Operators of sludge tanks, intake channels and settling ponds now drain them to remove silt, and lose days of service. They need a tracked underwater dredging robot, with a shore station that powers it, to loosen the silt and send it ashore while the basin stays full.

An integrator buys each set for one customer's basin and connects it to the site's mains, its 5 bar water main and a 4 inch discharge hose (102 mm bore). Its fitters carry ordinary hand tools and want wearing parts in standard sizes. Robot and station arrive together and are craned in as one lift, on a spreader. The driver stands ashore and must see the working face. The floor is soft silt with stones.

The maker is a steel fabricator with a small machine shop. Its lathe can't take bars near a metre long, and its foundry pours steel but no white iron.

| Target | Value |
|---|---|
| Volume | 40 sets a year |
| Works cost | 45,000 dollars a set |
| Supply | 220 V three-phase, 22 kW main drive |
| Depth | 30 m |
| Slurry output | 150 m³/h at low head, passing 10 mm grit |
| Cleared width | at least 750 mm |
| Working edge | 50 mm below to 300 mm above track level |
| Silt lifted with the edge | 30 kg |
| Push against the front | 3 kN |
| Travel speed | at least 12 m/min |
| Mean ground pressure, in air | at most 15 kPa |
| Reach from the station | at least 40 m |
| Robot, any posture | 1,050 wide, 2,000 long, 800 mm high |
| Set, parked and connected | 1,600 wide, 2,300 long, 2,100 mm high |
| Dry mass | robot 350 kg, set 1,100 kg |
| Stop control | at both ends of the station |

---

**What the basin and the crane ask for**

Water at 30 m presses with 3 bar on every seal and cover. The front must take a 3 kN push, about what the tracks can deliver before they slip. The single crane lift limits the set's outline, and the 350 kg limit rules over everything that goes into the water.

**The robot parks under its station**

Side by side, a 934 mm robot and a 1,400 mm station need 2.3 m of width, against 1.6 m. End to end they need over 3.2 m of length, against 2.3 m. So the station is a portal: the robot drives in between its legs, and the power pack and hose reel stand above. The reel's flanges come down to 779 mm above the floor plate; the robot's highest point, its camera, is at 717 mm.

The frame is 50 x 50 x 3 mm square tube, but the roof rails have a 4 mm wall. With oil and hoses I allow 1,500 kg for the lift, so each of the four beam ends loads a roof rail with 3.7 kN, 385 mm from the leg. That gives 1.4 kN·m, so the roof rails and lifting beams are S355. Lifting asks for 2 against yield. At a screw hole in the rail's top wall, 3 mm would see about 205 MPa and give 1.7; 4 mm sees about 172 MPa, for 4 kg more. That only just gives 2, with an allowed mass shared evenly, so the set's weight and balance must still be checked. The rest is S235.

**Oil goes down the line, not mains**

Electric drives in the robot would need a sealed motor for each track, the collector, the pump and the lift. An ordinary 10 kW motor alone weighs around 100 kg. A hydraulic motor of that power weighs 4.6 kg, so the electric motor stays ashore.

At full speed the slurry pump takes 18 cm³ x 2,800 rpm = 50 L/min, the auger 10 and the tracks 8. A 52 cm³ piston pump at 1,470 rpm displaces 76 L/min. At 16 MPa it needs 132 N·m, or 20 kW before losses. The 22 kW motor's 143 N·m is only 8% more, so the pump's maker must confirm that its losses fit. Hose losses leave an estimated 13 MPa at the robot.

**Gathering silt across the whole width**

A plain suction mouth would leave compacted silt lying. A 200 mm auger with left- and right-hand flights of 150 mm pitch feeds both halves to the middle. At 70 rpm it can move 36 m³/h of silt, about a quarter of the slurry flow.

A motor and gearbox in line with the auger's end would add some 210 mm and make the head 1,120 mm wide, over the limit. With a right-angle gearbox they would fit, but stand out 80 mm on one side and keep the head off the basin's wall. The drive therefore comes down a central chain case, in an oil bath. The 25 cm³ motor gives 25 x 13 / 2π x 5 x 13/11 = 306 N·m before losses, 230 rated; shock valves cap it at 270. If one half jams, that is about 72 MPa in the 30 mm shaft at its cross hole. The driver reverses to clear it.

The shaft is 922 mm long, too long for the lathe. It is sawn from stainless 420 bar, ground to 29.96 mm, and its lead-ins are milled. It slides by hand into four self-aligning bearings and is bonded in them. The price is that drawing it for service takes a puller, so one comes with each set, with two M8 jacking screws. These push the bearing caps off through threads in their flanges; the puller then screws into an M16 thread in the shaft's end.

Silt enters through 13 x 50 mm slots in a folded 6 mm S355 guard. Four 3 mm jets, fed from the site's water main, run down along its sloping face. The screen behind has 15 mm slots, so what passes the guard's width also passes there.

**The slurry pump rides on the head**

A pump on the hull would need a flexible suction hose that can collapse. On the head it draws straight from a collecting chamber, and of the slurry lines only the pressure hose flexes. The cost is a heavier head, about 122 kg.

The open 160 mm impeller has a tip speed of 23.5 m/s, so its shut-off head is about u²/2g = 28 m. It runs 0.8 mm off the suction plate. Volute and impeller are sand-cast in 42CrMo4 with 2 degrees of draft, machined and hardened. White iron would last longer in grit, but the foundry can't pour it; the separate wear plates can be renewed.

**Lifting the head**

Two box arms swing on 25 mm pins, moved by two 40/22 cylinders. They raise the head by pulling. With silt, 152 kg at the auger's axis asks for at most 0.74 kN·m. At the top, where the lever is shortest at 159 mm, the cylinders give 2 x 11.4 kN x 0.159 m = 3.6 kN·m before losses. A 3 kN push on the lip adds up to 1.26 kN·m, with the head at its lowest. Load-holding valves keep the head up, but they sit in the hull's valve bank, so a burst cylinder hose would drop it. They must move onto the cylinders.

**Crawling on silt**

Rubber tracks 180 mm wide stand on a 900 mm wheelbase: 402 kg x 9.81 / 0.324 m² = 12 kPa. Each travel motor gives 340 N·m on a 137.5 mm pitch radius, or 2.5 kN; the pair has the torque for the 3 kN push, though under water the tracks slip sooner.

**Keeping 30 m of water out**

A dry valve box would carry 0.3 MPa x 0.276 m² = 83 kN on its lid, far too much for 4 mm plate. The box is filled with oil instead, and two bladder compensators hold it at the outside pressure. The 4 mm hull walls are also its sides, which saves mass. Wheels and auger use bought twin-lip seals rated at 5 bar either way, on hardened stainless sleeves or, at the chain case, on the ground shaft.

**The bundle and its reel**

Pressure, return, drain and flushing hoses, a cable and a strain rope make a 60 mm bundle. Hoses that bend to R 150 need a drum over 270 mm; 320 mm is chosen. Three layers of ten turns hold 2π x (0.19 + 0.25 + 0.31) x 10 = 47 m. At 14 rpm even the inner layer pays out 16.7 m/min, faster than the tracks run. There is no level wind, so the flanges stand 60 mm above the top layer. The rope ends on the swinging hose guide, so pull bypasses the coupling.

**Making forty a year**

Forty sets don't repay stamping dies, and the cost aim rules out stainless structures. Hull, head, tank and cabinet are laser-cut, folded sheet, welded and painted. That asks for plain bends and room for the welding torch. Pivot holes are reamed in line after welding. Hubs, pins and rollers are turned. Tracks, hydraulic motors, valves, bearings and seals are bought.

**Assembly and service**

The reel goes in from behind, before the lower rear rail is screwed on. The auger halves and sprocket wait in the head while the shaft slides through them. The pump is built on the bench. Afterwards, a roof hatch opens over filter and filler, the chain is tensioned by a slotted plate outside its case, and the tracks through windows in the frames, once the side plates are off.

**Check against the brief**

- Volume: not shown. Only the auger's flights need a simple pressing form, and the castings their patterns, but the shop's hours for each set must be worked out.
- Works cost: not costed. Painted sheet, stock tube and bought drives serve it, but the parts and labour must be priced against the 45,000 dollars.
- Supply: met at 220 V and 22 kW for the main drive, if the oil pump's losses fit; reel and controls draw about 2 kW more.
- Depth: to be tested. The wheel and auger seals are rated at 5 bar against 3; the ratings of the pump's and travel motors' seals are still to be confirmed.
- Output: to be tested. At 50% efficiency 10 kW leaves about 12 m of head at 150 m³/h, and a long discharge hose will use that up. The hose length and lift that still allow 150 m³/h must be worked out and agreed with the buyer. Grit: met, 13 mm.
- Cleared width: to be tested. The slots span 834 mm and the auger 804, but the middle 204 mm has no flights.
- Sight of the working face: missed. Over the spray bar, the camera sees the floor only from about 1.2 m ahead of the guard, or 0.6 m with the head lowered, and the slurry pump's motor hides part of that view. The camera must move onto the head, ahead of the spray bar, at an angle still to be worked out, and the lamps with it: from the hull they leave the floor before the guard in shadow.
- Working edge: met, 74 mm below to 411 mm above.
- Silt lifted: met throughout the stroke.
- Front push: to be tested. The lift holds it. If a single stone takes it all, 3,000 x 50 / 8 = 18,750 N·mm bends one 13.5 mm bar of the guard. In 3 mm plate that would be 926 MPa, against 355; in the guard's 6 mm it is 18,750 x 6 / (13.5 x 6²) = 231 MPa, for 5 kg more. How well the slotted face as a whole carries such a stone to its edges is still unproven, and must be calculated before release.
- Speed: met, 15 m/min.
- Ground pressure: met as a mean of 12 kPa; the weight sits forward, so the front presses harder.
- Reach: met along the bundle, 46 m with one turn left on the drum. At 30 m depth that leaves at most √(46² - 30²) = 35 m across, so the buyer must say whether the 40 m applies there too.
- Robot's size: met, 934 mm wide, 1,724 mm long with the head raised, and 790 mm high from the lowered edge to the camera. The height needs checking again once the camera is on the head.
- Set's size: met, 1,411 x 2,056 x 1,855 mm with the bundle's loop and the lifting eyes.
- Mass: missed. I estimate 402 kg for the robot and 1,221 kg for the set. The heavy head is the first place to save, but the robot's excess is 43% of it, and the station is 69 kg over too. Will the buyer accept both masses?
- Stop controls: met, front and rear. Both latch, since a plain stop button would close its contacts again as soon as it is let go.
- Wearing parts: bearings, seals and chain are standard sizes. Sprockets, rollers and pump castings are our own, so the buyer must be asked whether spares of these will do.
- Site connections: the mains inlet, water coupling and 102 mm slurry hose are drawn. The hose's cam-lock end isn't in the model yet and must be added.

**A hidden edge and too much mass**

The model that follows still has the camera and lamps on the hull, and the load-holding valves in its valve bank. Moving them, adding the cam-lock end and calculating the guard hold up its release; the masses wait for the buyer's answer.

design.py (build123d, millimetres) builds the pieces and their assembly, and ends with product, the parts list, where each made piece names the folder of its shop programs. Its other words: bodies: what moves as one, the first standing still; joins: how the copies of a body hold; joints: a tree, each at 0 in the pose drawn; lifts_off: kept on by its weight, or free to be pulled out; stops: copies that meet at the end of a range; loops: pins that close a linkage; couples: gears, screws, belts and cables; cables: drawn only; order: each copy with the way it comes from, and how far; show: about six seconds of the product at work; comes_out: pulls right out; digs: goes into the ground; yearly: how many are made in a year; spec: the ratings, loads, sizes and flows of such a product; drives: what moves each axis; tools: tool points with their payload. Part 1 of 6:

FILE: design.py
"""Tracked underwater dredging robot, parked under its hydraulic power station.

x runs across, y to the rear and z up. Copies that come in pairs are numbered from -x (the crawler's right) to +x.
"""
from functools import cache
from math import acos, asin, atan2, cos, degrees, hypot, pi, radians, sin, sqrt, tan

from build123d import *


SIDES = (-1, 1)
X, Y, Z = Vector(1, 0, 0), Vector(0, 1, 0), Vector(0, 0, 1)
CLEAR = {3: 3.4, 4: 4.5, 5: 5.5, 6: 6.6, 8: 9, 10: 11, 12: 13.5, 16: 17.5}  # ISO 273 clearance holes
PITCH = {3: 0.5, 4: 0.7, 5: 0.8, 6: 1, 8: 1.25, 10: 1.5, 12: 1.75, 16: 2}  # ISO 261 coarse threads
FINE = 1.5  # pitch of ports and glands
KEYWAYS = {6: (3.5, 2.8), 10: (5, 3.3), 12: (5, 3.3), 14: (5.5, 3.8)}  # DIN 6885 depths in shaft and hub, by the key's width
RIVET_HOLE, RIVET_HEAD, RIVET_LENGTH = 9, 10, 14  # M6 rivet nuts in thin walls
HEADS = {"ISO4762": {4: (7, 4), 6: (10, 6), 8: (13, 8), 10: (16, 10)}, "ISO7380": {5: (9.5, 2.75), 6: (10.5, 3.3)}, "ISO7045": {3: (5.6, 2.4)}, "ISO10642": {8: (17.92, 0)},
         "ISO4017": {8: (13, 5.3), 10: (16, 6.4), 12: (18, 7.5), 16: (24, 10)}, "ISO4032": {16: (24, 14.8)}, "ISO7040": {6: (10, 7), 8: (13, 9.2), 10: (16, 11.4), 12: (18, 14.4), 16: (24, 19.6)},
         "ISO7089": {6: (12, 1.6), 10: (20, 2), 12: (24, 2.5), 16: (30, 3)}, "CLINCH": {6: (11, 4)}}  # across and high

# Station frame and panels
WIDTH, LENGTH, HEIGHT = 1400, 1600, 1720
TUBE, TUBE_WALL, TUBE_R, ROOF_WALL = 50, 3, 5, 4  # the roof rails carry the lift
LEG_X, LEG_Y, MID_Y = (WIDTH - TUBE) / 2, (TUBE / 2, LENGTH - TUBE / 2), LENGTH / 2
FLOOR_T, FLOOR_INSET = 3, 8
FLOOR_Z = TUBE + FLOOR_T
FLOOR_JOIST_Y = (550, 1050)
STOP_BAR, STOP_Y, STOP_Z = 540, 1446, 400  # it meets the hull walls, above the tracks
STOP_POST_X, STOP_POST_T, STOP_POST_FOOT = 200, 10, (1490, 1590)
PANEL_Z, PANEL_T = 910, 2
PANEL_H, PANEL_MID = HEIGHT - PANEL_Z, (HEIGHT + PANEL_Z) / 2
RAIL_Z = (PANEL_Z + TUBE / 2, HEIGHT - TUBE / 2)
VENT, VENT_ROWS, VENT_RISE, VENT_COLUMNS = (75, 22), 12, 56, 6
END_VENT_X, END_VENT_PITCH, SIDE_VENT_PITCH = 372, 95, 127
END_SCREW_X = [244 * (k - 2.5) for k in range(6)]
END_SCREW_Z = [180 * (k - 1.5) for k in range(4)]
SIDE_SCREW_Y = [280 * (k - 2.5) for k in range(6)]
SIDE_SCREW_Z = [204 * (k - 1.5) for k in range(4)]
ROOF_SCREW_Y = [400 * (k - 1.5) for k in range(4)]
HATCH, HATCH_AT, HATCH_RIM = (520, 270), (-320, 235), 25  # over the tank's filter, cover and filler
EYE, EYE_T, EYE_HOLE, EYE_SPAN = (100, 135), 10, 60, 730
LIFTING_BEAM, EYE_SKIRT = (80, 50, 4), 60
DECK, DECK_T, DECK_Y, DECK_JOIST_Y = (1290, 810), 4, 425, (415, 805)
DECK_Z = PANEL_Z + TUBE + DECK_T

# Control cabinet
WINDOW, WINDOW_RISE = (542, 505), 6
CABINET_X, CABINET_Z, CABINET_T = 374, 1307, 1.5
CABINET_FRAME, CABINET_INSIDE = (526, 472), (488, 438)
CABINET_DEPTH = 250
DOOR, DOOR_RIM = (481, 434), 20
HINGE_U, HINGE_DEPTH, DOOR_SWING = 12 - DOOR[0] / 2, 11, 109  # concealed pivots
BUTTON_HOLE, BUTTON_THREAD = 22.5, 22  # IEC 60947-5-1
BUTTONS = [(52 * (k - 2), v) for v in (-40, -116) for k in range(5)]
BUTTON_KINDS = {"Red button": (6, 9), "Green button": (1, 2, 5, 7, 8), "Selector switch": (3, 4)}
LEGEND_T, BUTTON_REACH, BUTTON_CHAIN = 1.5, 40, (5, 6, 7, 8, 9, 4, 3, 2, 1)
LOCK_AT, LOCK_PLATE, LOCK_RISE = (201, -27), (28, 82), 15
LOCK_SQUARE, CAM_REACH, CAM_T, CAM_RAMP, DOOR_STOP = 8, 33, 5, (7, 4), (13, 120, 3)  # the ramp draws the door in against its gasket
DOOR_SEAL, DOOR_SEAL_U, FOAM, COLLAR_EDGE, LANDING_DEPTH = (434, 402), 8, (12, 10), 8, 27  # the collar squeezes the foam by a third
DIN_RAIL, DIN_RAIL_V, DIN_HEIGHT, POST_SPAN, POST_LENGTH = 414, (95, -125), 7.5, 380, 520  # IEC 60715 rails on two posts
SWITCHGEAR = {  # rail, place along it, width, height, depth
    "Main breaker": (0, -161, 90, 140, 75), "Main contactor": (0, -79, 55, 114, 130), "Soft starter": (0, -7, 70, 170, 190),
    "Power supply": (0, 81, 85, 125, 125), "Reel inverter": (0, 170, 72, 142, 130),
    "Terminal block": (1, -120, 160, 60, 62), "Branch breaker": (1, -5, 54, 85, 70), "Safety relay": (1, 38, 23, 99, 114), "Controller": (1, 131, 150, 90, 75)}
GLAND_U, GLAND_DEPTH, GLAND_THREAD = (-150, -100, -52, 100, 38, 150), 214, 32
VENT_AT, VENT_FRAME, VENT_HOLE, VENT_SCREWS, FAN_DEPTH, EXIT_DEPTH = (130, 115), 120, 105, 105, 40, 20  # filter fan below the cabinet and exit filter above
INLET_X, INLET_Z, INLET_HOLE, INLET_SCREWS = 570, 1130, 92, 104  # IEC 60309, 125 A
WATER_Z, REAR_STOP_Z = 1000, 1400
TUB_EARTH, DOOR_EARTH, DECK_EARTH, PANEL_EARTH_Z, STUD_LENGTH = (-175, 130), (-170, -165), (400, 130), 1240, 16

# Power pack
TANK, TANK_T, TANK_AT = (720, 340, 610), 3, (-260, 235)  # 120 litres to the sight glass
TANK_BASE_T, TANK_TOP_T, TANK_FOOT = 4, 8, 25
TANK_SCREWS = [(i * (TANK[0] / 2 + 13), j * 120) for i in SIDES for j in SIDES]
FILTER_U, FILTER_BOWL, FILTER_SPAN, BREATHER_U, BREATHER_THREAD = -230, 90, 126, 150, 24
CASE_DRAIN_U, LEVEL_SWITCH_AT, LEVEL_SWITCH_H = (300, 240), (300, -100), 36
TANK_COVER_U, TANK_OPENING, TANK_COVER, TANK_COVER_PCD, TANK_COVER_T = -20, 180, 240, 212, 4
SUCTION_U, SUCTION_V, SIGHT_V, TANK_DRAIN_V, SUCTION_D, SUCTION_THREAD = -100, 216, 500, 30, 46, 36
MOTOR_X, MOTOR_Y, MOUNT_H = -80, 600, 40
MOTOR_AXIS, MOTOR_FOOT_T, MOTOR_FLANGE, MOTOR_PCD, MOTOR_SHAFT = 180, 20, 350, 300, (48, 110)  # IEC 180L B35
MOTOR_KEY, MOTOR_JOURNAL, ROTOR, ROTOR_X = (14, 9, 90), (55, 500), (190, 260), 150  # DIN 6885
OIL_SHAFT, OIL_BARREL, OIL_PORT_Z, OIL_DRAIN_Z, OIL_PORT_R, BELL_FLANGE_T = (25, 335), (100, 80), 280, 215, 95, 14
MOTOR_FEET = [(121 + i * 279, j * 279 / 2) for i in (0, 1) for j in SIDES]
MOTOR_Z = DECK_Z + MOUNT_H + MOTOR_AXIS
COOLER_AT, COOLER_SPAN, RELIEF_AT, RELIEF_SPAN, FOOT_T = (-580, 610), 300, (-370, 745), 130, 6
RELIEF_PORT_Z, COOLER_DUMP_V = 40, -50

# Hose reel
REEL_Y, REEL_Z, REEL_AXLE, REEL_AXLE_LENGTH = 1190, 1232, 40, 1140
DRUM, DRUM_WIDTH, DRUM_T, DRUM_WRAP, REEL_FLANGE, REEL_FLANGE_T = 320, 660, 3, 359.6, 800, 5  # the flanges stand a bundle's thickness over the top layer
BUNDLE, COIL_TURNS = 60, 10  # 50 m of bundle, with a turn's width to spare in each layer
HOSES = {"feed": 29, "return": 27, "water": 21, "drain": 18, "cable": 11}  # outside; the hoses' bores are 19, 19, 16 and 12; compact hose that bends to R 150, the feed SAE 100R17
COIL_LAYERS = [(DRUM + BUNDLE) / 2 + k * BUNDLE for k in range(3)]
COIL_R = COIL_LAYERS[-1]
STAND_X, STAND_T, STAND_FOOT, STAND_BASE, STAND_BOLT_SPAN, BEAM_SLEEVE = 500, 6, 75, 440, 360, (16, 2.5)
REEL_BEAM_X, REEL_BEAM_Y = 545, (DECK_JOIST_Y[1] + TUBE / 2, LENGTH)
REAR_RAIL_HALF, CLEAT_T, CLEAT_SCREW_V = REEL_BEAM_X - TUBE / 2, 6, (-13, 13)  # the lower rear rail is screwed in after the reel
PAD_T = 12  # tapped pads on thin plate
REEL_BEARING_BOLTS, REEL_BEARING_T, REEL_DRIVE_SPAN, REEL_KEY, REEL_KEY_X = 102, 15, 215, (12, 8, 80), 435  # UCF208 and DIN 6885
REEL_COUPLING_U, REEL_COUPLING_V, REEL_COUPLING_SCREWS = (162, 222), (-40, 80), [(176, 58), (208, 66)]
REEL_NOSE_U, REEL_NOSE = 172, (72, 56)
UNION_PORT_Z, UNION_PORT_R, ROTOR_HEAD = {"drain": 25, "return": 52, "feed": 84, "water": 66}, 95, (120, 116, 163)
REEL_MOTOR_AT, REEL_MOTOR, REEL_BOX = (-75, 82), (156, 225), (170, 250, 45)
FAIRLEAD, FAIRLEAD_AXLE, FAIRLEAD_HALF, FAIRLEAD_REACH, FAIRLEAD_Z = 60, 20, 440, 40, 930
REEL_GUARD_X, REEL_GUARD_Y, REEL_GUARD_NOTCH = (DRUM_WIDTH / 2 + REEL_FLANGE_T + 6, 665), (815, 1540), (460, 905)
WATER_X = UNION_PORT_Z["water"] - STAND_X

# Tracks and track frames; outlines are measured from the idler's axis
TRACK_X, TRACK_WIDTH, TRACK_PITCH, TRACK_LINKS = 358, 180, 72, 37
TRACK_R, CARCASS_R, RUN_R, GUIDE_R = 162, 146, 124, 108
SPROCKET_TEETH, SPROCKET_TIP_R, WHEEL_T = 12, 142, 20
IDLER_Y, AXLE_Z = 460, FLOOR_Z + TRACK_R
WHEELBASE = (TRACK_LINKS - SPROCKET_TEETH) * TRACK_PITCH / 2
SPROCKET_Y = IDLER_Y + WHEELBASE
ROLLER_D, ROLLER_TREAD, HORN = 100, (26, 38), (13, 24)  # the rollers run outside the track's guide horns
ROLLER_V = RUN_R - ROLLER_D / 2
CARRIER_U = WHEELBASE / 2
ROLLER_AT = [*[(u, -ROLLER_V) for u in (210, 430, 650)], (CARRIER_U, ROLLER_V)]  # three under the frame, and one that carries the upper run
HUB_D, HUB_LENGTH, HUB_SHOULDER, HUB_PCD, HUB_FLANGE_T = 62, 66, 22, 82, 10
WHEEL_BEARING, WHEEL_SEAL = (20, 47, 14), (25, 47, 7)  # 6204 and DIN 3760; the hubs are packed with grease
CHEEK_GAP, CHEEK_T, CHEEK_TOP, CHEEK_BOTTOM, TENSION_TRAVEL = 80, 6, 35, -93, (-15, 40)  # the idler goes back to take the track off
CHEEK_X = TRACK_X - CHEEK_GAP / 2 - CHEEK_T
BEAM_U, BEAM_H = (390, 730), 40
YOKE_REACH, YOKE_H, YOKE_T, YOKE_PLATE_T, ANCHOR_U, ANCHOR_T, TENSION_ROD = 140, 44, 5, 20, 275, 12, 180
SPANNER_WINDOW, SPANNER_V = (46, 66), -12
DRIVE_PILOT, DRIVE_PCD, DRIVE_HUB, SPROCKET_PCD = 116, 140, 140, 166
GUSSET, GUSSET_TOE = (58, 240), 12  # along the rear cross tube and along the inner cheek
COVER_X, COVER_T, COVER_U, COVER_V = 435, 3, (-112, 730), (-55, 112)
COVER_WINDOW, COVER_WINDOW_AT = (75, 50), (300, 66)
COVER_SCREWS = [(-80, -7), (80, -7), (380, -42), (578, -42), (705, -30)]

# Hull; outlines are measured from the lift pivot
PIVOT_Y, PIVOT_Z = 560, 400
WALL_X, WALL_T = 237, 4
CROSS_TUBE, CROSS_Y, CROSS_Z = (80, 60, 3), (830, 1150), 295
PIVOT_BEAM_U, PIVOT_LUG_X, LUG_T = 70, 165, 8
BOX_Y, BOX_FLOOR, BOX_TOP, BOX_T = (745, 1335), 450, 650, 4
BOX_MID, BOX_LENGTH = sum(BOX_Y) / 2, BOX_Y[1] - BOX_Y[0]
LID, LID_T, BOX_FLANGE_T, FILL_AT, BOX_RELIEF_AT, LID_GLAND_V = (534, BOX_LENGTH + 50), 4, 8, (140, 240), (-140, 240), -150
GASKET_FREE, GASKET_T = 2, 1.6  # as cut and as squeezed
LID_Z = BOX_TOP + BOX_FLANGE_T + GASKET_T + LID_T
LID_EDGE = (LID[0] / 2 - 13, LID[1] / 2 - 13)
LID_SCREW_X = (60, 180, LID_EDGE[0])
LID_FRONT_SCREWS = [(s * x, -LID_EDGE[1]) for s in SIDES for x in LID_SCREW_X]
LID_OTHER_SCREWS = [(x, -y) for x, y in LID_FRONT_SCREWS] + [(s * LID_EDGE[0], k * LID_EDGE[1] / 2) for s in SIDES for k in (-1, 0, 1)]
FENDER_X, FENDER_Y, FENDER_TOP, FENDER_H, FENDER_T, RIB_INSET = 365, (535, 1410), 586, 141, 3, 12
FENDER_MID, FENDER_W = sum(FENDER_Y) / 2, FENDER_X - WALL_X - WALL_T
HOIST_Y, HOIST_Z, HOIST_HOLE, HOIST_PAD = 760, 715, 30, (30, 50, 3)  # two lugs over the centre of mass
PIPE, PIPE_X, PIPE_Y, PIPE_BEND, HOOP_Z = (22, 2), 292, (590, 1420), 44, 745
CLAMP_H, CLAMP_SPAN, CLAMP_GAP, CLAMP_Y = 18, 33, 0.5, FENDER_MID - 680  # DIN 3015
PIPE_Z = FENDER_TOP + CLAMP_H
SLURRY_HOSE, SLURRY_END_Y, SLURRY_Z, HANGER_ROD, HANGER_R = (102, 112), 1450, 200, 12, 72  # 4 inch hose
GUIDE_PIVOT_Y, GUIDE_Z, GUIDE_ARM, GUIDE_TAIL, COUPLING_Z = 1428, 484, (30, 125), 70, 570
GUIDE_SWING, GUIDE_STOP_D, GUIDE_STOP_R, TOW_THREAD, TOW_REACH = 25, 16, 58, (16, 27), 62  # eye bolt DIN 580
COUPLING_HOLE, COUPLING_PCD, COUPLING_FLANGE, PORT_THREAD, GUIDE_HOLE = 70, 100, 118, 22, 86  # ISO 8434-1 unions, 15L
COMPENSATOR, COMPENSATOR_X = (56, 130, 300), 203
COMPENSATOR_Z = BOX_FLOOR + BOX_T + COMPENSATOR[1] / 2
FRONT_PORTS = {"pump drain": (0, 560), "pump feed": (-25, 495), "pump return": (25, 495), "right lower": (-155, 575), "left lower": (155, 575),
               "right raise": (-155, 525), "left raise": (155, 525), "auger feed": (70, 540), "auger return": (112, 540)}
FLOOR_PORT_X, FLOOR_PORT_Y, DRAIN_PORT = (-155, -110, 110, 155), 1250, (132, 1300)
FLOOR_PORTS = [(x, FLOOR_PORT_Y) for x in FLOOR_PORT_X] + [(s * DRAIN_PORT[0], DRAIN_PORT[1]) for s in SIDES]
BOX_GLAND_X, BOX_GLAND_Z = 160, 622
BANK_RAIL, BANK_RAIL_X, BANK_RAIL_Y, BANK_Y, BANK_BOLTS = (25, 12, 440), 70, 1070, 985, 230
BANK_Z = BOX_FLOOR + BOX_T + BANK_RAIL[1]
BOARD, BOARD_T, BOARD_HOLES, BOARD_Y, TRAY_T, STANDOFF = (170, 100), 2, (160, 90), 1205, 2, 10
PROBE_Y, PROBE_Z, PROBE_H = BANK_RAIL_Y + BANK_RAIL[2] / 2, BANK_Z - BANK_RAIL[1] / 2, 20  # it lies just over the floor, so water reaches it before the board
TRAY_BOLTS, UNION_REACH, COUPLING_REACH = 125, (24, 30), (45, 60)  # inside and outside the box
BOARD_PLUGS = {**{f"coil {2 * k + (side > 0) + 1}": (side * (7 + 14 * k), -42) for k in range(5) for side in SIDES},
               "right lamp": (-63, 42), "leak probe": (-47, 42), "supply": (-26, 42), "link": (8, 42), "camera": (40, 42), "left lamp": (63, 42)}
LAMP_X, LAMP_Y, LAMP_R, BRACKET_T = 200, 550, 36, 4
CAMERA_Y, CAMERA_RISE = 790, 50

# Head; outlines are measured from the auger's axis
AUGER_Y, AUGER_Z = 82, 260
HEAD_HALF, END_T, END_R = 445, 6, 141
HOOD_R, HOOD_T, HOOD_LIP = 134, 3, 28
GUARD_U, GUARD_KNEE, GUARD_SLOPE, GUARD_T = -125, 22, 51.5, 6
GUARD_SLOT, GUARD_COLUMNS, GUARD_PITCH, GUARD_ROW = (13, 50), 32, 26.5, 61
GUARD_SCREW_X = [104 * (k - 3.5) for k in range(8)]
GUARD_SCREW_EDGE, GUARD_TAB_X, GUARD_TAB_AT, GUARD_TAB = 13, 430, (-56, 78), (20, 24, 6)
SCREEN_SLOT, SCREEN_PITCH, SCREEN_SLOTS, SCREEN_ARC = 15, 24, 17, (-50, 8)
CAP_D, CAP_H, CAP_SPIGOT, CAP_PCD = 96, 22, 68, 80
AUGER_SHAFT, AUGER_BEARING, AUGER_SEAL, CAP_SEAL, END_FLOAT = 30, (30, 62, 20), (30, 62, 7), (35, 62, 7), 0.3  # 2206 and DIN 3760
AUGER_SHAFT_HALF = HEAD_HALF + CAP_H - 6
AUGER_JOURNAL = AUGER_SHAFT - 0.04  # as ground, a sliding fit in the 2206 bores
AUGER_TUBE, AUGER_TUBE_X, COLLAR_LENGTH, COLLAR_SPIGOT = (60, 3), (98, 406), 26, 8
FLIGHT_D, FLIGHT_PITCH, FLIGHT_T, FLIGHTS = 200, 150, 4, 4  # half turns
CASE_HALF, CASE_T, CASE_R, CASE_BAND_T, CASE_U, CASE_TOP, CASE_LID_T = 55, 8, 74, 3, (40, 179), 230, 5
CASE_LID_U, ROOF_NOTCH_U = (65, 154), 134
CHAIN_PITCH, CHAIN_ROLLER, CHAIN_TEETH, CHAIN_TOOTH_T, CHAIN_PLATE = 25.4, 15.88, (13, 11), 14.6, (24, 8)  # ANSI 80 with 26 links, in an oil bath
CHAIN_X, CHAIN_CENTRES, CHAIN_ANGLE, CHAIN_TAKE_UP = 19, 177.6, 52, 5  # the centres follow from the links
GEAR_D, GEAR_SPIGOT, GEAR_PCD, GEAR_SHAFT, GEAR_KEY = 84, 46, 68, 32, (10, 8, 32)  # DIN 6885
GEAR_PLATE_T, GEAR_PLATE_SCREWS = 10, [(s, side * 52) for s in (-20, 30) for side in SIDES]  # along the chain and across it
GEAR_X, GEAR_LEAN = 106, 16
SPRAY_PIPE, NOZZLE_BORE = (PIPE[0], 3), 3
SPRAY_U, SPRAY_HALF, SPRAY_CLAMP_X, NOZZLE_X, NOZZLE_DIP = 43, 405, 92, (-364, -136, 136, 364), 50
SPRAY_V = CASE_TOP + GASKET_T + CASE_LID_T + CLAMP_H
ARM_X, ARM_WIDTH, ARM_T = 180, 50, 4
ARM_UPPER = [(68, 138), (288, 290), (418, 330), (523, 145), (500, 101)]
ARM_LOWER = [(497, 98), (448, 98), (318, 201), (119, 64)]
PIVOT_PIN, BOSS_D, BOSS_LENGTH, BUSH_D, BUSH_LENGTH, BUSH_FLANGE = 25, 50, 56, 32, 22, 3
RAM_X, RAM_BASE, RAM_TIP, RAM_PIN, RAM_EYE, RAM_FORK = 303, (497, 568), (165, 405), 20, 30, 32
ROD_LUG_RIB, ROD_LUG_END = 20, -30  # its tail runs down the back of the hood
RAM_BORE, RAM_ROD, RAM_D, RAM_BARREL, RAM_CLOSED, RAM_PORTS, RAM_PORT_H = 40, 22, 50, 228, 277, (50, 205), 35
RAM_FITTING, RAM_THREAD = 34, (12, 9)
RAM_LENGTH = hypot(RAM_TIP[0] - RAM_BASE[0], RAM_TIP[1] - RAM_BASE[1])
RAM_ANGLE = degrees(atan2(RAM_TIP[1] - RAM_BASE[1], RAM_TIP[0] - RAM_BASE[0]))
LIFT_RANGE = (-15, 30)
CHAMBER_HALF, CHAMBER_T, CHAMBER_SIDE_T, CHAMBER_BACK, CHAMBER_FLOOR, CHAMBER_FLOOR_T = 215, 5, 4, 385, -120, 6
CLEAN_OUT, CLEAN_OUT_U, CLEAN_OUT_RIM, CLEAN_OUT_T = (364, 200), 230, 26, 4
CLEAN_OUT_SCREWS = [(i * (CLEAN_OUT[0] / 2 + 13), j * (CLEAN_OUT[1] / 2 + 13)) for i in (-1, 0, 1) for j in (-1, 0, 1) if i or j]

# Slurry pump; heights are measured along its axis from the middle of the volute
PUMP_AT, PUMP_LEAN = (-102, 368, 308), 20
VOLUTE_D, VOLUTE_HALF, VOLUTE_BORE, VOLUTE_PCD, VOLUTE_WALL = 208, 46, 166, 186, 8
SCROLL = [(100, 70, 16, 20), (135, 72, 19, 22), (180, 76, 23, 24), (225, 80, 26, 25), (270, 84, 29, 26), (315, 88, 32, 27), (360, 92, 34, 29)]  # angle, radius, half width, half height
OUTLET = [(50, 36, 31), (90, 40, 38), (130, 43, 43), (172, 43, 43), (215, 43, 43)]  # distance, half width, half height: a 4 inch hose tail
TAIL_BEADS, TAIL_BEAD, HOSE_BAND = (172, 209), (106, 4), 24  # a band clamp sits behind each bead
OUTLET_X = SCROLL[-1][1]
IMPELLER_D, IMPELLER_Z, SHROUD_T, VANES, VANE_T, IMPELLER_HUB = 160, (-25.2, 29), 8, 4, 9, (44, -10)
BACK_VANES, BACK_VANE = 8, (6, 5)  # they take the pressure off the shroud's back, and the thrust off the bearings
PUMP_EYE, PUMP_ROOM, SUCTION_T, BACK_PLATE_T, HOUSING_SCREW_Z = 96, (-26, 30), 6, 12, 40
HOUSING, HOUSING_R, HOUSING_Z, HOUSING_PCD, HOUSING_RELIEF = 75, 6, (74, 218), 76, (100, 3)
PUMP_BEARING, PUMP_REGISTER, PUMP_SEAL, PUMP_SHAFT_END = (25, 52, 15), 6, (45, 47, 55), 20  # 7205 B, face to face; seal outside, face and seat heights
HOUSING_BORE, REGISTER_D, COLUMN_BORE, PUMP_FLOAT = 52.01, 51.94, 45, 0.1  # H7; the column's spigot is faced to give the float
O_RINGS = {"Volute ring": (VOLUTE_BORE, 3), "Housing ring": (PUMP_BEARING[1], 2), "Column ring": (COLUMN_BORE, 2)}  # bore and cord
PUMP_SHAFT_TOP, SLEEVE, SLEEVE_Z, KEY = 262, (38, 84), 222, (6, 6, 26)  # DIN 6885
COLUMN_D, COLUMN_FLANGE, COLUMN_FLANGE_T, COLUMN_TOP, PUMP_MOTOR_H = 58, 90, 10, 330, 95
PUMP_MOTOR_FLANGE, PUMP_MOTOR_SCREWS, KEY_HOLE = (104, 14), [(0, s * 42) for s in SIDES], 9  # a hexagon key reaches the column's lower screws through its upper flange


def polar(r, angle, centre=(0, 0)):
    return (centre[0] + r * cos(radians(angle)), centre[1] + r * sin(radians(angle)))


def circle_of(pcd, count, start=45):
    return [polar(pcd / 2, start + 360 * k / count) for k in range(count)]


def corners(across, along):
    return [(i * across / 2, j * along / 2) for i in SIDES for j in SIDES]


def on_head(point):
    return (point[0] - AUGER_Y, point[1] - AUGER_Z)


def on_hull(point):
    return (point[0] - PIVOT_Y, point[1] - PIVOT_Z)


def on_slope(s, depth=0):
    """A point s up the guard's sloping face and depth behind it."""
    return polar(depth, GUARD_SLOPE - 90, polar(s, GUARD_SLOPE, (GUARD_U, GUARD_KNEE)))


def on_case(offset, u):
    """Where a flank of the chain case, offset from its centre line, reaches u."""
    return (u, u * tan(radians(CHAIN_ANGLE)) + offset / cos(radians(CHAIN_ANGLE)))


def on_chamber(u, depth=0):
    """The point at u on the chamber's roof, depth under the face that the pump stands on."""
    centre = polar(-VOLUTE_HALF - SUCTION_T - depth, 90 - PUMP_LEAN, on_head(PUMP_AT[1:]))
    return (u, centre[1] - (u - centre[0]) * tan(radians(PUMP_LEAN)))


def place(x=0, y=0, z=0, way=Z, across=None):
    """A place whose own z points along way."""
    return Plane((x, y, z), x_dir=across, z_dir=way).location


def beside(x, y=0, z=0):
    """The place of a side view: its own x runs to the rear and its own y up."""
    return place(x, y, z, X, Y)


def facing(x, y, z):
    """The place of a front view: its own x runs across and its own y up."""
    return place(x, y, z, -Y, X)


def ring_seat(name):
    """Diameter and depth of the step that squeezes an O-ring by a fifth."""
    bore, cord = O_RINGS[name]
    return bore + 2.7 * cord, 0.8 * cord


SLOPE_LENGTH = HOOD_R - GUARD_U * cos(radians(GUARD_SLOPE)) - GUARD_KNEE * sin(radians(GUARD_SLOPE))
INNER_KNEE = (GUARD_U + GUARD_T, GUARD_KNEE - GUARD_T * tan(radians(90 - GUARD_SLOPE) / 2))
LOWER_FACE = place(GUARD_U, GUARD_KNEE, 0, -X, Z)
UPPER_FACE = LOWER_FACE * Rot(GUARD_SLOPE - 90, 0, 0)
GUARD_EDGE_SCREWS = [face * Pos(x, s) for face, s in ((LOWER_FACE, GUARD_SCREW_EDGE - HOOD_R - GUARD_KNEE), (UPPER_FACE, SLOPE_LENGTH - GUARD_SCREW_EDGE)) for x in GUARD_SCREW_X]
GUARD_TAB_SCREWS = [face * Pos(side * GUARD_TAB_X, s) for side in SIDES for face, s in zip((LOWER_FACE, UPPER_FACE), GUARD_TAB_AT)]
GEAR_AT = polar(CHAIN_CENTRES, CHAIN_ANGLE)
GEAR_SLIDE = Pos(GEAR_AT) * Rot(0, 0, CHAIN_ANGLE)
SLURRY_X = PUMP_AT[0] + OUTLET_X
PUMP_BEARING_Z = (HOUSING_Z[0] + PUMP_REGISTER, HOUSING_Z[1] - PUMP_REGISTER - PUMP_BEARING[2])
PUMP_KEY_Z = ((IMPELLER_HUB[1] + IMPELLER_Z[1]) / 2, (SLEEVE_Z + PUMP_SHAFT_TOP) / 2)
COLLAR_X = (AUGER_TUBE_X[0] - COLLAR_LENGTH / 2, AUGER_TUBE_X[1] + COLLAR_LENGTH / 2)
SPROCKET_HUB_D, SPROCKET_HUB, SPROCKET_SEAT = 50, 34, 21
SPROCKET_BOLT_X = CHAIN_X - SPROCKET_HUB / 2 - CHAIN_TOOTH_T / 2 - 5
COLLAR_SEAT = 25


# Sketches that several pieces share

def outline(points, radius=0):
    """A closed outline with rounded corners."""
    area = sum(a[0] * b[1] - a[1] * b[0] for a, b in zip(points, [*points[1:], points[0]]))
    with BuildSketch() as sketch:
        Polygon(*(points if area > 0 else points[::-1]), align=None)
        if radius:
            fillet(sketch.vertices(), radius)
    return sketch.sketch


def turned(*points):
    """Half a section about z, from corners (diameter, z); a third number chamfers that corner."""
    spots = [Vector(p[0] / 2, p[1]) for p in points]
    edge = []
    for k, p in enumerate(points):
        neighbours = (spots[k - 1], spots[(k + 1) % len(spots)])
        edge += [spots[k] + (n - spots[k]).normalized() * p[2] for n in neighbours] if len(p) > 2 else [spots[k]]
    return Plane.XZ * outline([(v.X, v.Y) for v in edge])


def folded(points, t, radius=None):
    """The section of a folded sheet: one face runs through the points, the metal lies to its left. A third number is that bend's inside radius."""
    spots = [Vector(*p[:2]) for p in points]
    ways = [(b - a).normalized() for a, b in zip(spots, spots[1:])]
    with BuildSketch() as sketch:
        with BuildLine():
            for offset in (0, t):
                here = spots[0] + Z.cross(ways[0]) * offset
                for corner, p, a, b in zip(spots[1:], points[1:], ways, ways[1:]):
                    left = 1 if a.cross(b).Z > 0 else -1
                    r = (p[2] if len(p) > 2 else radius or t) + (t if left > 0 else 0)
                    back = r * tan(acos(a.dot(b)) / 2)
                    start, end = corner - a * back + Z.cross(a) * offset, corner + b * back + Z.cross(b) * offset
                    if (start - here).length > 1e-6:
                        Line(here, start)
                    TangentArc(start, end, tangent=a)
                    here = end
                Line(here, spots[-1] + Z.cross(ways[-1]) * offset)
            for spot, way in ((spots[0], ways[0]), (spots[-1], ways[-1])):
                Line(spot, spot + Z.cross(way) * t)
        make_face()
    return sketch.sketch


def channel(width, depth, t):
    return folded([(-width / 2, depth), (-width / 2, 0), (width / 2, 0), (width / 2, depth)], t)


def corner_r(wall):
    return TUBE_R - TUBE_WALL + wall


def box_section(w=TUBE, h=TUBE, wall=TUBE_WALL):
    with BuildSketch() as sketch:
        RectangleRounded(w, h, corner_r(wall))
        RectangleRounded(w - 2 * wall, h - 2 * wall, corner_r(wall) - wall, mode=Mode.SUBTRACT)
    return sketch.sketch


def round_section(d, wall):
    with BuildSketch() as sketch:
        Circle(d / 2)
        Circle(d / 2 - wall, mode=Mode.SUBTRACT)
    return sketch.sketch


def hexagon(flats):
    with BuildSketch() as sketch:
        RegularPolygon(flats / 2, 6, major_radius=False)
    return sketch.sketch


def keyed_bore(d, key):
    """A bore with a DIN 6885 keyway towards +x."""
    with BuildSketch() as sketch:
        Circle(d / 2)
        Rectangle(d / 2 + KEYWAYS[key[0]][1], key[0], align=(Align.MIN, Align.CENTER))
    return sketch.sketch


def key_floor(key, d, z):
    """The place of a key in a shaft along z, on the floor of its seat."""
    return place(d / 2 - KEYWAYS[key[0]][0], 0, z, X, Z)


def key_seat(key, d, z):
    with BuildSketch(key_floor(key, d, z)) as sketch:
        SlotOverall(key[2], key[0])
    return sketch.sketch


def lug_outline(centre, r, foot, other_foot):
    """A lug round a pin, with straight flanks down to its two feet (anticlockwise)."""
    touch = []
    for (u, v), turn in ((other_foot, 1), (foot, -1)):
        du, dv = u - centre[0], v - centre[1]
        touch.append(polar(r, degrees(atan2(dv, du) + turn * acos(r / hypot(du, dv))), centre))
    with BuildSketch() as sketch:
        with BuildLine():
            flank = Line(other_foot, touch[0])
            TangentArc(touch[0], touch[1], tangent=flank % 1)
            Polyline(touch[1], foot, other_foot)
        make_face()
    return sketch.sketch


def hood_room():
    """All that the hood takes up in side view."""
    with BuildSketch() as sketch:
        Circle(HOOD_R)
        add(outline([(0, 0), polar(HOOD_R, GUARD_SLOPE), on_slope(SLOPE_LENGTH)]))
    return sketch.sketch


def chain_pitch_r(teeth):
    return CHAIN_PITCH / 2 / sin(pi / teeth)


def chain_tip(teeth):
    return chain_pitch_r(teeth) + 0.22 * CHAIN_PITCH


def chain_gap(teeth):
    """The tooth gap on +x: a flank, the ISO 606 roller seat, and the other flank."""
    with BuildLine(mode=Mode.PRIVATE):
        seat = CenterArc((chain_pitch_r(teeth), 0), CHAIN_ROLLER / 2 + 0.1, 115, 130)
        return [Line(seat @ 0 - seat % 0 * 12, seat @ 0).edge(), seat.edge(), Line(seat @ 1, seat @ 1 + seat % 1 * 12).edge()]


def chain_wheel(teeth):
    edges = chain_gap(teeth)
    gap = Face(Wire([*edges, Edge.make_line(edges[-1] @ 1, edges[0] @ 0)]))
    with BuildSketch() as sketch:
        Circle(chain_tip(teeth))
        with PolarLocations(0, teeth):
            add(gap, mode=Mode.SUBTRACT)
    return sketch.sketch


# Features of the part that is being built

def drill(d, spots, depth=None):
    with Locations(*spots):
        Hole(d / 2, depth)


def pierce(d, spots):
    """Round holes in the sketch that is being drawn."""
    with Locations(*spots):
        Circle(d / 2, mode=Mode.SUBTRACT)


def rivet_holes(spots):
    """Through a 3 or 4 wall, countersunk so that the rivet nut lies flush."""
    with Locations(*spots):
        CounterSinkHole(RIVET_HOLE / 2, RIVET_HEAD / 2, 2 * TUBE_WALL, 90)


def tap(d, depth, spots):
    """Blind tapped holes, drilled three pitches deeper."""
    core, floor = d - PITCH[d], depth + 3 * PITCH[d]
    hole = Solid.revolve(turned((0, 0), (d, 0), (d, -depth), (core, -depth), (core, -floor), (0, -floor - 0.3 * core)).face(), 360, Axis.Z)
    with Locations(*spots):
        add(hole, mode=Mode.SUBTRACT)


def block(xs, ys, zs, r=0, mode=Mode.ADD):
    """A box between limits, with upright edges of radius r."""
    solid = Solid.make_box(xs[1] - xs[0], ys[1] - ys[0], zs[1] - zs[0], Plane((xs[0], ys[0], zs[0])))
    add(solid.fillet(r, solid.edges().filter_by(Axis.Z)) if r else solid, mode=mode)


def boss(d, length, start=(0, 0, 0), way=Z, mode=Mode.ADD):
    add(Solid.make_cylinder(d / 2, length, Plane(start, z_dir=way)), mode=mode)


def at_height(spots, z, way=Z):
    return [place(u, v, z, way) for u, v in spots]


# Station frame

def leg_holes(side):
    return [place(0, -TUBE / 2, PANEL_MID + v, -Y) for v in END_SCREW_Z] + [place(side * TUBE / 2, 0, PANEL_MID + v, X * side) for v in SIDE_SCREW_Z]


def tube_holes(outside, top=()):
    """Places on the outer (+x) and upper (+y) walls of a tube along z."""
    return [place(TUBE / 2, 0, s, X) for s in outside] + [place(0, TUBE / 2, s, Y) for s in top]


RIVET_NUTS = {
    "Leg": leg_holes(1), "Opposite leg": leg_holes(-1), "Panel rail": tube_holes(END_SCREW_X), "Deck rail": tube_holes(SIDE_SCREW_Y), "Roof rail": tube_holes(SIDE_SCREW_Y, ROOF_SCREW_Y),
    "Reel beam": [place(0, -TUBE / 2, REEL_Y - LEG_Y[1] - v, -Y) for v in CLEAT_SCREW_V], "Rear rail": tube_holes(END_SCREW_X[1:-1]), "Rail stub": tube_holes([0]),
    "Cabinet post": tube_holes([CABINET_Z + v - DECK_Z - POST_LENGTH / 2 for v in DIN_RAIL_V]),
    "Fender": at_height([(PIPE_X - WALL_X - WALL_T + i * CLAMP_SPAN / 2, j * CLAMP_Y) for j in SIDES for i in SIDES], 0),
    "Hood": [at * Pos(0, 0, -GUARD_T) for at in GUARD_EDGE_SCREWS]}


def make_leg(name="Leg"):
    with BuildPart() as part:
        extrude(box_section(), HEIGHT)
        rivet_holes(RIVET_NUTS[name])
    return part.part


def make_opposite_leg():
    return make_leg("Opposite leg")


def frame_tube(length, holes=(), wall=TUBE_WALL):
    with BuildPart() as part:
        extrude(box_section(wall=wall), length / 2, both=True)
        if holes:
            rivet_holes(holes)
    return part.part


def make_cross_rail():
    return frame_tube(WIDTH - 2 * TUBE)


def make_panel_rail():
    return frame_tube(WIDTH - 2 * TUBE, RIVET_NUTS["Panel rail"])


def make_side_rail():
    return frame_tube(LENGTH - 2 * TUBE)


def make_deck_rail():
    return frame_tube(LENGTH - 2 * TUBE, RIVET_NUTS["Deck rail"])


def make_roof_rail():
    return frame_tube(LENGTH - 2 * TUBE, RIVET_NUTS["Roof rail"], ROOF_WALL)


def make_seam_post():
    return frame_tube(PANEL_H - 2 * TUBE)


def make_stop_bar():
    return frame_tube(STOP_BAR)


def make_stop_post():
    (front, rear), back, top = STOP_POST_FOOT, STOP_Y + TUBE / 2, STOP_Z + TUBE / 2
    with BuildPart() as part:
        edge = [(front, FLOOR_Z), (rear, FLOOR_Z), (back + 30, top), (back, top), (back, top - TUBE), (STOP_Y, top - TUBE)]
        extrude(outline([(y - STOP_Y, z - STOP_Z) for y, z in edge]), STOP_POST_T)
    return part.part


def make_cabinet_post():
    return frame_tube(POST_LENGTH, RIVET_NUTS["Cabinet post"])


def make_lifting_beam():
    with BuildPart() as part:
        extrude(box_section(*LIFTING_BEAM), WIDTH / 2 - TUBE, both=True)
    return part.part


def make_reel_beam():
    """Its own z runs forward from under the reel's axis."""
    with BuildPart() as part:
        extrude(Plane.XY.offset(REEL_Y - REEL_BEAM_Y[1]) * box_section(), REEL_BEAM_Y[1] - REEL_BEAM_Y[0])
        drill(BEAM_SLEEVE[0], [place(0, 0, s * STAND_BOLT_SPAN / 2, Y) for s in SIDES])
        rivet_holes(RIVET_NUTS["Reel beam"])
    return part.part


def make_rail_stub():
    return frame_tube(LEG_X - REEL_BEAM_X - TUBE, RIVET_NUTS["Rail stub"])


def make_rear_rail():
    return frame_tube(2 * REAR_RAIL_HALF, RIVET_NUTS["Rear rail"])


def make_rail_cleat():
    with BuildPart() as part:
        with BuildSketch():
            with Locations((-TUBE / 2, 0)):
                RectangleRounded(2 * TUBE, TUBE - 2, 4)
            pierce(CLEAR[6], [(0, v) for v in CLEAT_SCREW_V])
        extrude(amount=CLEAT_T)
    return part.part


def make_beam_sleeve():
    """Keeps a stand's bolt from crushing the beam."""
    with BuildPart() as part:
        extrude(round_section(*BEAM_SLEEVE), TUBE)
    return part.part


def make_fairlead_lug():
    with BuildPart() as part:
        with BuildSketch():
            add(lug_outline((0, 0), 16, (-18, -FAIRLEAD_REACH), (18, -FAIRLEAD_REACH)))
            pierce(CLEAR[10], [(0, 0)])
        extrude(amount=LUG_T)
    return part.part


def make_fairlead_roller():
    end = FAIRLEAD_HALF - 4
    with BuildPart() as part:
        revolve(turned((FAIRLEAD_AXLE + 0.1, -end), (FAIRLEAD, -end, 2), (FAIRLEAD, end, 2), (FAIRLEAD_AXLE + 0.1, end)), Axis.Z)
    return part.part


def make_fairlead_axle():
    end, collar = FAIRLEAD_HALF, FAIRLEAD_HALF - 3.9
    with BuildPart() as part:
        revolve(turned((0, -end), (28, -end), (28, -collar), (FAIRLEAD_AXLE, -collar), (FAIRLEAD_AXLE, collar), (28, collar), (28, end), (0, end)), Axis.Z)
        drill(10, [place(0, 0, s * end, Z * s) for s in SIDES], 18)
    return part.part


def make_floor_plate():
    with BuildPart() as part:
        with BuildSketch():
            Rectangle(WIDTH - 2 * FLOOR_INSET, LENGTH - 2 * FLOOR_INSET)
            with Locations(*corners(WIDTH - TUBE, LENGTH - TUBE)):
                RectangleRounded(TUBE + 2, TUBE + 2, 3, mode=Mode.SUBTRACT)
        extrude(amount=FLOOR_T)
    return part.part


TANK_HOLES = [(TANK_AT[0] + u, TANK_AT[1] + v) for u, v in TANK_SCREWS]
FOOT_HOLES = [(COOLER_AT[0], COOLER_AT[1] + s * COOLER_SPAN / 2) for s in SIDES] + [(RELIEF_AT[0] + s * RELIEF_SPAN / 2, RELIEF_AT[1]) for s in SIDES]
MOUNTS = [(MOTOR_X + u, MOTOR_Y + v) for u, v in MOTOR_FEET]


def make_deck_plate():
    with BuildPart() as part:
        with BuildSketch():
            RectangleRounded(*DECK, 10)
            with Locations((0, -DECK_Y)):
                pierce(CLEAR[8], TANK_HOLES + FOOT_HOLES)
                pierce(6, [DECK_EARTH])
                pierce(CLEAR[12], MOUNTS)
        extrude(amount=DECK_T)
    return part.part


def make_lifting_eye():
    """Its skirt straddles the beam."""
    with BuildPart() as part:
        with BuildSketch() as sketch:
            with Locations((0, -EYE_SKIRT)):
                Rectangle(EYE[0], EYE[1] + EYE_SKIRT, align=(Align.CENTER, Align.MIN))
            fillet(sketch.vertices().group_by(Axis.Y)[-1], 15)
            Rectangle(LIFTING_BEAM[1] + 0.4, EYE_SKIRT, align=(Align.CENTER, Align.MAX), mode=Mode.SUBTRACT)
            pierce(EYE_HOLE, [(0, EYE[1] - EYE[0] / 2)])
        extrude(amount=EYE_T)
    return part.part


# Station panels

END_PANEL_SCREWS = [(u, z - PANEL_MID) for z in RAIL_Z for u in END_SCREW_X] + [(s * LEG_X, v) for s in SIDES for v in END_SCREW_Z]
SIDE_PANEL_SCREWS = [(u, z - PANEL_MID) for z in RAIL_Z for u in SIDE_SCREW_Y if u > 0] + [(MID_Y - TUBE / 2, v) for v in SIDE_SCREW_Z]
ROOF_SCREWS = [(s * LEG_X, v) for s in SIDES for v in ROOF_SCREW_Y]
HATCH_SCREWS, CLINCH_HOLE = corners(*(size + HATCH_RIM for size in HATCH)), 8.7


def vents(u, pitch, slot=VENT):
    with Locations((u, 0)):
        with GridLocations(pitch, VENT_RISE, VENT_COLUMNS, VENT_ROWS):
            SlotOverall(*slot, mode=Mode.SUBTRACT)


def make_front_panel():
    with BuildPart() as part:
        with BuildSketch():
            RectangleRounded(WIDTH + 2 * PANEL_T, PANEL_H, 2)
            vents(-END_VENT_X, END_VENT_PITCH)
            with Locations((CABINET_X, CABINET_Z + WINDOW_RISE - PANEL_MID)):
                RectangleRounded(*WINDOW, 4, mode=Mode.SUBTRACT)
            pierce(CLEAR[6], END_PANEL_SCREWS)
        extrude(amount=PANEL_T)
    return part.part


def make_rear_panel():
    """It has no vents, since the reel turns close behind it. Its own x runs against the station's."""
    with BuildPart() as part:
        with BuildSketch():
            RectangleRounded(WIDTH + 2 * PANEL_T, PANEL_H, 2)
            with Locations((-INLET_X, INLET_Z - PANEL_MID)):
                pierce(INLET_HOLE, [(0, 0)])
                pierce(CLEAR[6], corners(INLET_SCREWS, INLET_SCREWS))
            pierce(6, [(-INLET_X, PANEL_EARTH_Z - PANEL_MID)])
            pierce(BUTTON_HOLE, [(-INLET_X, REAR_STOP_Z - PANEL_MID)])
            pierce(GLAND_THREAD + 0.5, [(-WATER_X, WATER_Z - PANEL_MID)])
            pierce(CLEAR[6], END_PANEL_SCREWS)
        extrude(amount=PANEL_T)
    return part.part


def make_side_panel():
    with BuildPart() as part:
        with BuildSketch():
            with Locations((MID_Y / 2, 0)):
                RectangleRounded(MID_Y - 1, PANEL_H, 2)
            vents(VENT_COLUMNS * SIDE_VENT_PITCH / 2, SIDE_VENT_PITCH)
            pierce(CLEAR[6], SIDE_PANEL_SCREWS)
        extrude(amount=PANEL_T)
    return part.part


def make_roof():
    with BuildPart() as part:
        with BuildSketch():
            RectangleRounded(WIDTH + 2 * PANEL_T, LENGTH + 2 * PANEL_T, 2)
            with GridLocations(0, EYE_SPAN, 1, 2):
                RectangleRounded(EYE_T + 20, EYE[0] + 20, 8, mode=Mode.SUBTRACT)
            pierce(CLEAR[6], ROOF_SCREWS)
            with Locations((HATCH_AT[0], HATCH_AT[1] - MID_Y)):
                RectangleRounded(*HATCH, 15, mode=Mode.SUBTRACT)
                pierce(CLINCH_HOLE, HATCH_SCREWS)
        extrude(amount=PANEL_T)
    return part.part


def make_roof_hatch():
    with BuildPart() as part:
        with BuildSketch():
            RectangleRounded(*(size + 2 * HATCH_RIM for size in HATCH), 12)
            pierce(CLEAR[6], HATCH_SCREWS)
        extrude(amount=PANEL_T)
    return part.part


# Control cabinet

TUB = tuple(size + 2 * CABINET_T for size in CABINET_INSIDE)
DIN_SCREWS = [(s * POST_SPAN / 2, v) for v in DIN_RAIL_V for s in SIDES]
VENTS = [place(VENT_AT[0], s * TUB[1] / 2, CABINET_DEPTH - VENT_AT[1], Y * s, X) for s in SIDES]


def pan(size, depth):
    """A sheet with all four edges folded up; its corners are then welded shut"""
    extrude(Plane.XZ * channel(size[0], depth, CABINET_T), size[1] / 2 - 2 * CABINET_T, both=True)
    extrude(Plane.YZ * channel(size[1], depth, CABINET_T), size[0] / 2 - 2 * CABINET_T, both=True)

def make_cabinet_tub():
    with BuildPart() as part:
        pan(TUB, CABINET_DEPTH)
        drill(CLEAR[6], DIN_SCREWS)
        drill(CLINCH_HOLE, [place(HINGE_U, 0, CABINET_DEPTH + PANEL_T - HINGE_DEPTH, Y)])
        drill(GLAND_THREAD + 0.5, [place(u, -TUB[1] / 2, CABINET_DEPTH - GLAND_DEPTH, -Y) for u in GLAND_U], 2 * CABINET_T)
        drill(6, [place(TUB_EARTH[0], -TUB[1] / 2, CABINET_DEPTH - TUB_EARTH[1], -Y)], 2 * CABINET_T)
        drill(VENT_HOLE, VENTS, 2 * CABINET_T)
        drill(CLEAR[4], [at * Pos(spot) for at in VENTS for spot in corners(VENT_SCREWS, VENT_SCREWS)], 2 * CABINET_T)
    return part.part


def make_cabinet_frame():
    with BuildPart() as part:
        with BuildSketch():
            RectangleRounded(*CABINET_FRAME, 3)
            Rectangle(*CABINET_INSIDE, mode=Mode.SUBTRACT)
        extrude(amount=PANEL_T)
    return part.part


def make_cabinet_door():
    """Lies on its face, so its own y points down in the cabinet."""
    with BuildPart() as part:
        pan(DOOR, DOOR_RIM)
        drill(BUTTON_HOLE, [(u, -v) for u, v in [*BUTTONS, LOCK_AT]])
        drill(6.2, [place(HINGE_U, 0, HINGE_DEPTH, Y)])
        drill(6, [(DOOR_EARTH[0], -DOOR_EARTH[1])])
    return part.part


def make_door_landing():
    with BuildPart() as part:
        with BuildSketch():
            Rectangle(*CABINET_INSIDE)
            with Locations((DOOR_SEAL_U, 0)):
                Rectangle(*(size - CABINET_T for size in DOOR_SEAL), mode=Mode.SUBTRACT)
        extrude(amount=CABINET_T)
    return part.part


def half_frame(size, t, height):
    """One long and one short side; two of them close a frame."""
    u, v = size[0] / 2, size[1] / 2
    extrude(folded([(-u + t, -v), (u, -v), (u, v)], t), height, dir=Z)


def make_door_collar():
    with BuildPart() as part:
        half_frame([size + CABINET_T for size in DOOR_SEAL], CABINET_T, LANDING_DEPTH - COLLAR_EDGE)
    return part.part


def make_door_gasket():
    with BuildPart() as part:
        with BuildSketch():
            RectangleRounded(*(size + FOAM[0] for size in DOOR_SEAL), FOAM[0] / 2)
            Rectangle(*(size - FOAM[0] for size in DOOR_SEAL), mode=Mode.SUBTRACT)
        extrude(amount=FOAM[1])
    return part.part


def make_door_stop():
    with BuildPart() as part:
        with BuildSketch() as sketch:
            Rectangle(*DOOR_STOP[:2], align=(Align.MAX, Align.CENTER))
            fillet(sketch.vertices().group_by(Axis.X)[0], 5)
        extrude(amount=DOOR_STOP[2])
    return part.part


CAM_DEPTH = LANDING_DEPTH + CABINET_T + 0.8


def make_lock_cam():
    with BuildPart() as part:
        with BuildSketch():
            with Locations(((CAM_REACH - 10) / 2, 0)):
                SlotOverall(CAM_REACH + 10, 20)
        extrude(amount=CAM_T)
        face = part.faces().sort_by(Axis.Z)[-1]
        chamfer(face.edges(), *CAM_RAMP, reference=face)
        boss(18, CAM_T)
        with BuildSketch():
            Rectangle(LOCK_SQUARE + 0.2, LOCK_SQUARE + 0.2)
        extrude(amount=CAM_T, mode=Mode.SUBTRACT)
    return part.part


def make_lock_body():
    with BuildPart() as part:
        with BuildSketch():
            with Locations((0, LOCK_RISE)):
                SlotOverall(LOCK_PLATE[1], LOCK_PLATE[0], rotation=90)
        extrude(amount=5)
        fillet(part.edges().group_by(Axis.Z)[-1], 2)
        block((-8, 8), (14, 46), (3, 5), 7, Mode.SUBTRACT)
        boss(BUTTON_THREAD, 18, way=-Z)
        boss(12.1, 23, (0, 0, -18), mode=Mode.SUBTRACT)
        boss(16.1, 3, (0, 0, 2), mode=Mode.SUBTRACT)
    return part.part


def make_lock_core():
    with BuildPart() as part:
        revolve(turned((0, 6), (16, 6, 0.5), (16, 2.05), (12, 2.05), (12, -18.1), (15, -18.1), (15, -CAM_DEPTH), (0, -CAM_DEPTH)), Axis.Z)
        block((-LOCK_SQUARE / 2, LOCK_SQUARE / 2), (-LOCK_SQUARE / 2, LOCK_SQUARE / 2), (-CAM_DEPTH - CAM_T + 0.2, -CAM_DEPTH))
        block((-1, 1), (-4, 4), (2.5, 6), mode=Mode.SUBTRACT)
        boss(5, 14, (0, 0, -CAM_DEPTH - CAM_T), mode=Mode.SUBTRACT)
    return part.part


def make_button(knob=False):
    with BuildPart() as part:
        revolve(turned((0, 12), (22, 12, 1), (22, 9), (29, 9, 1.5), (29, 0), (BUTTON_THREAD, 0), (BUTTON_THREAD, -16), (19, -16), (19, -BUTTON_REACH), (0, -BUTTON_REACH)), Axis.Z)
        if knob:
            with Locations(Rot(0, 0, 45)):
                block((-3, 3), (-12, 12), (9, 24), 2)
    return part.part


def make_red_button():
    return make_button()


def make_green_button():
    return make_button()


def make_selector_switch():
    return make_button(knob=True)


def make_emergency_stop():
    with BuildPart() as part:
        add(make_button())
        revolve(turned((0, 12), (20, 12), (20, 18), (40, 18), (40, 30, 5), (0, 30)), Axis.Z)
    return part.part


def make_legend_holder():
    with BuildPart() as part:
        with BuildSketch():
            Circle(15.5)
            Rectangle(31, 29, align=(Align.CENTER, Align.MIN))
            pierce(BUTTON_HOLE, [(0, 0)])
        extrude(amount=LEGEND_T)
        block((-13, 13), (16, 27), (0.7, LEGEND_T), mode=Mode.SUBTRACT)
    return part.part


def ring_nut(thread, flats, height=6):
    with BuildPart() as part:
        extrude(hexagon(flats), height)
        Hole(thread / 2)
    return part.part


def make_button_nut():
    return ring_nut(BUTTON_THREAD, 27)


def make_gland_nut():
    return ring_nut(GLAND_THREAD, 38)


def gland(thread, flats, bore, reach, height):
    with BuildPart() as part:
        revolve(turned((0, -reach), (thread, -reach), (thread, height / 4), (flats, height / 4), (flats, height, flats / 8), (0, height)), Axis.Z)
        extrude(hexagon(flats), height / 6)
        Hole(bore / 2)
    return part.part


def make_vent(depth, hub=0):
    """A louvred frame for a filter mat; the fan's has its motor in the middle."""
    half = VENT_FRAME / 2
    with BuildPart() as part:
        block((-half, half), (-half, half), (0, depth), 4)
        boss(VENT_HOLE, depth - 3, mode=Mode.SUBTRACT)
        with GridLocations(0, 10, 1, 8):
            block((-36, 36), (-3.5, 3.5), (0, depth), mode=Mode.SUBTRACT)
        if hub:
            boss(hub, depth)
        tap(4, 10, at_height(corners(VENT_SCREWS, VENT_SCREWS), 0, -Z))
    return part.part


def make_cabinet_gland():
    return gland(GLAND_THREAD, 38, 25, 12, 34)


def make_water_inlet():
    return gland(GLAND_THREAD, 41, 14, 12, 45)


def make_mains_inlet():
    with BuildPart() as part:
        block((-65, 65), (-65, 65), (0, FOOT_T), 8)
        revolve(turned((0, -12), (INLET_HOLE - 2, -12), (INLET_HOLE - 2, 0), (94, 0), (90, 90), (82, 90), (82, 10), (0, 10)), Axis.Z)
        for spot in circle_of(42, 4):
            boss(10, 65, (*spot, 10))
        drill(CLEAR[6], corners(INLET_SCREWS, INLET_SCREWS))
    return part.part
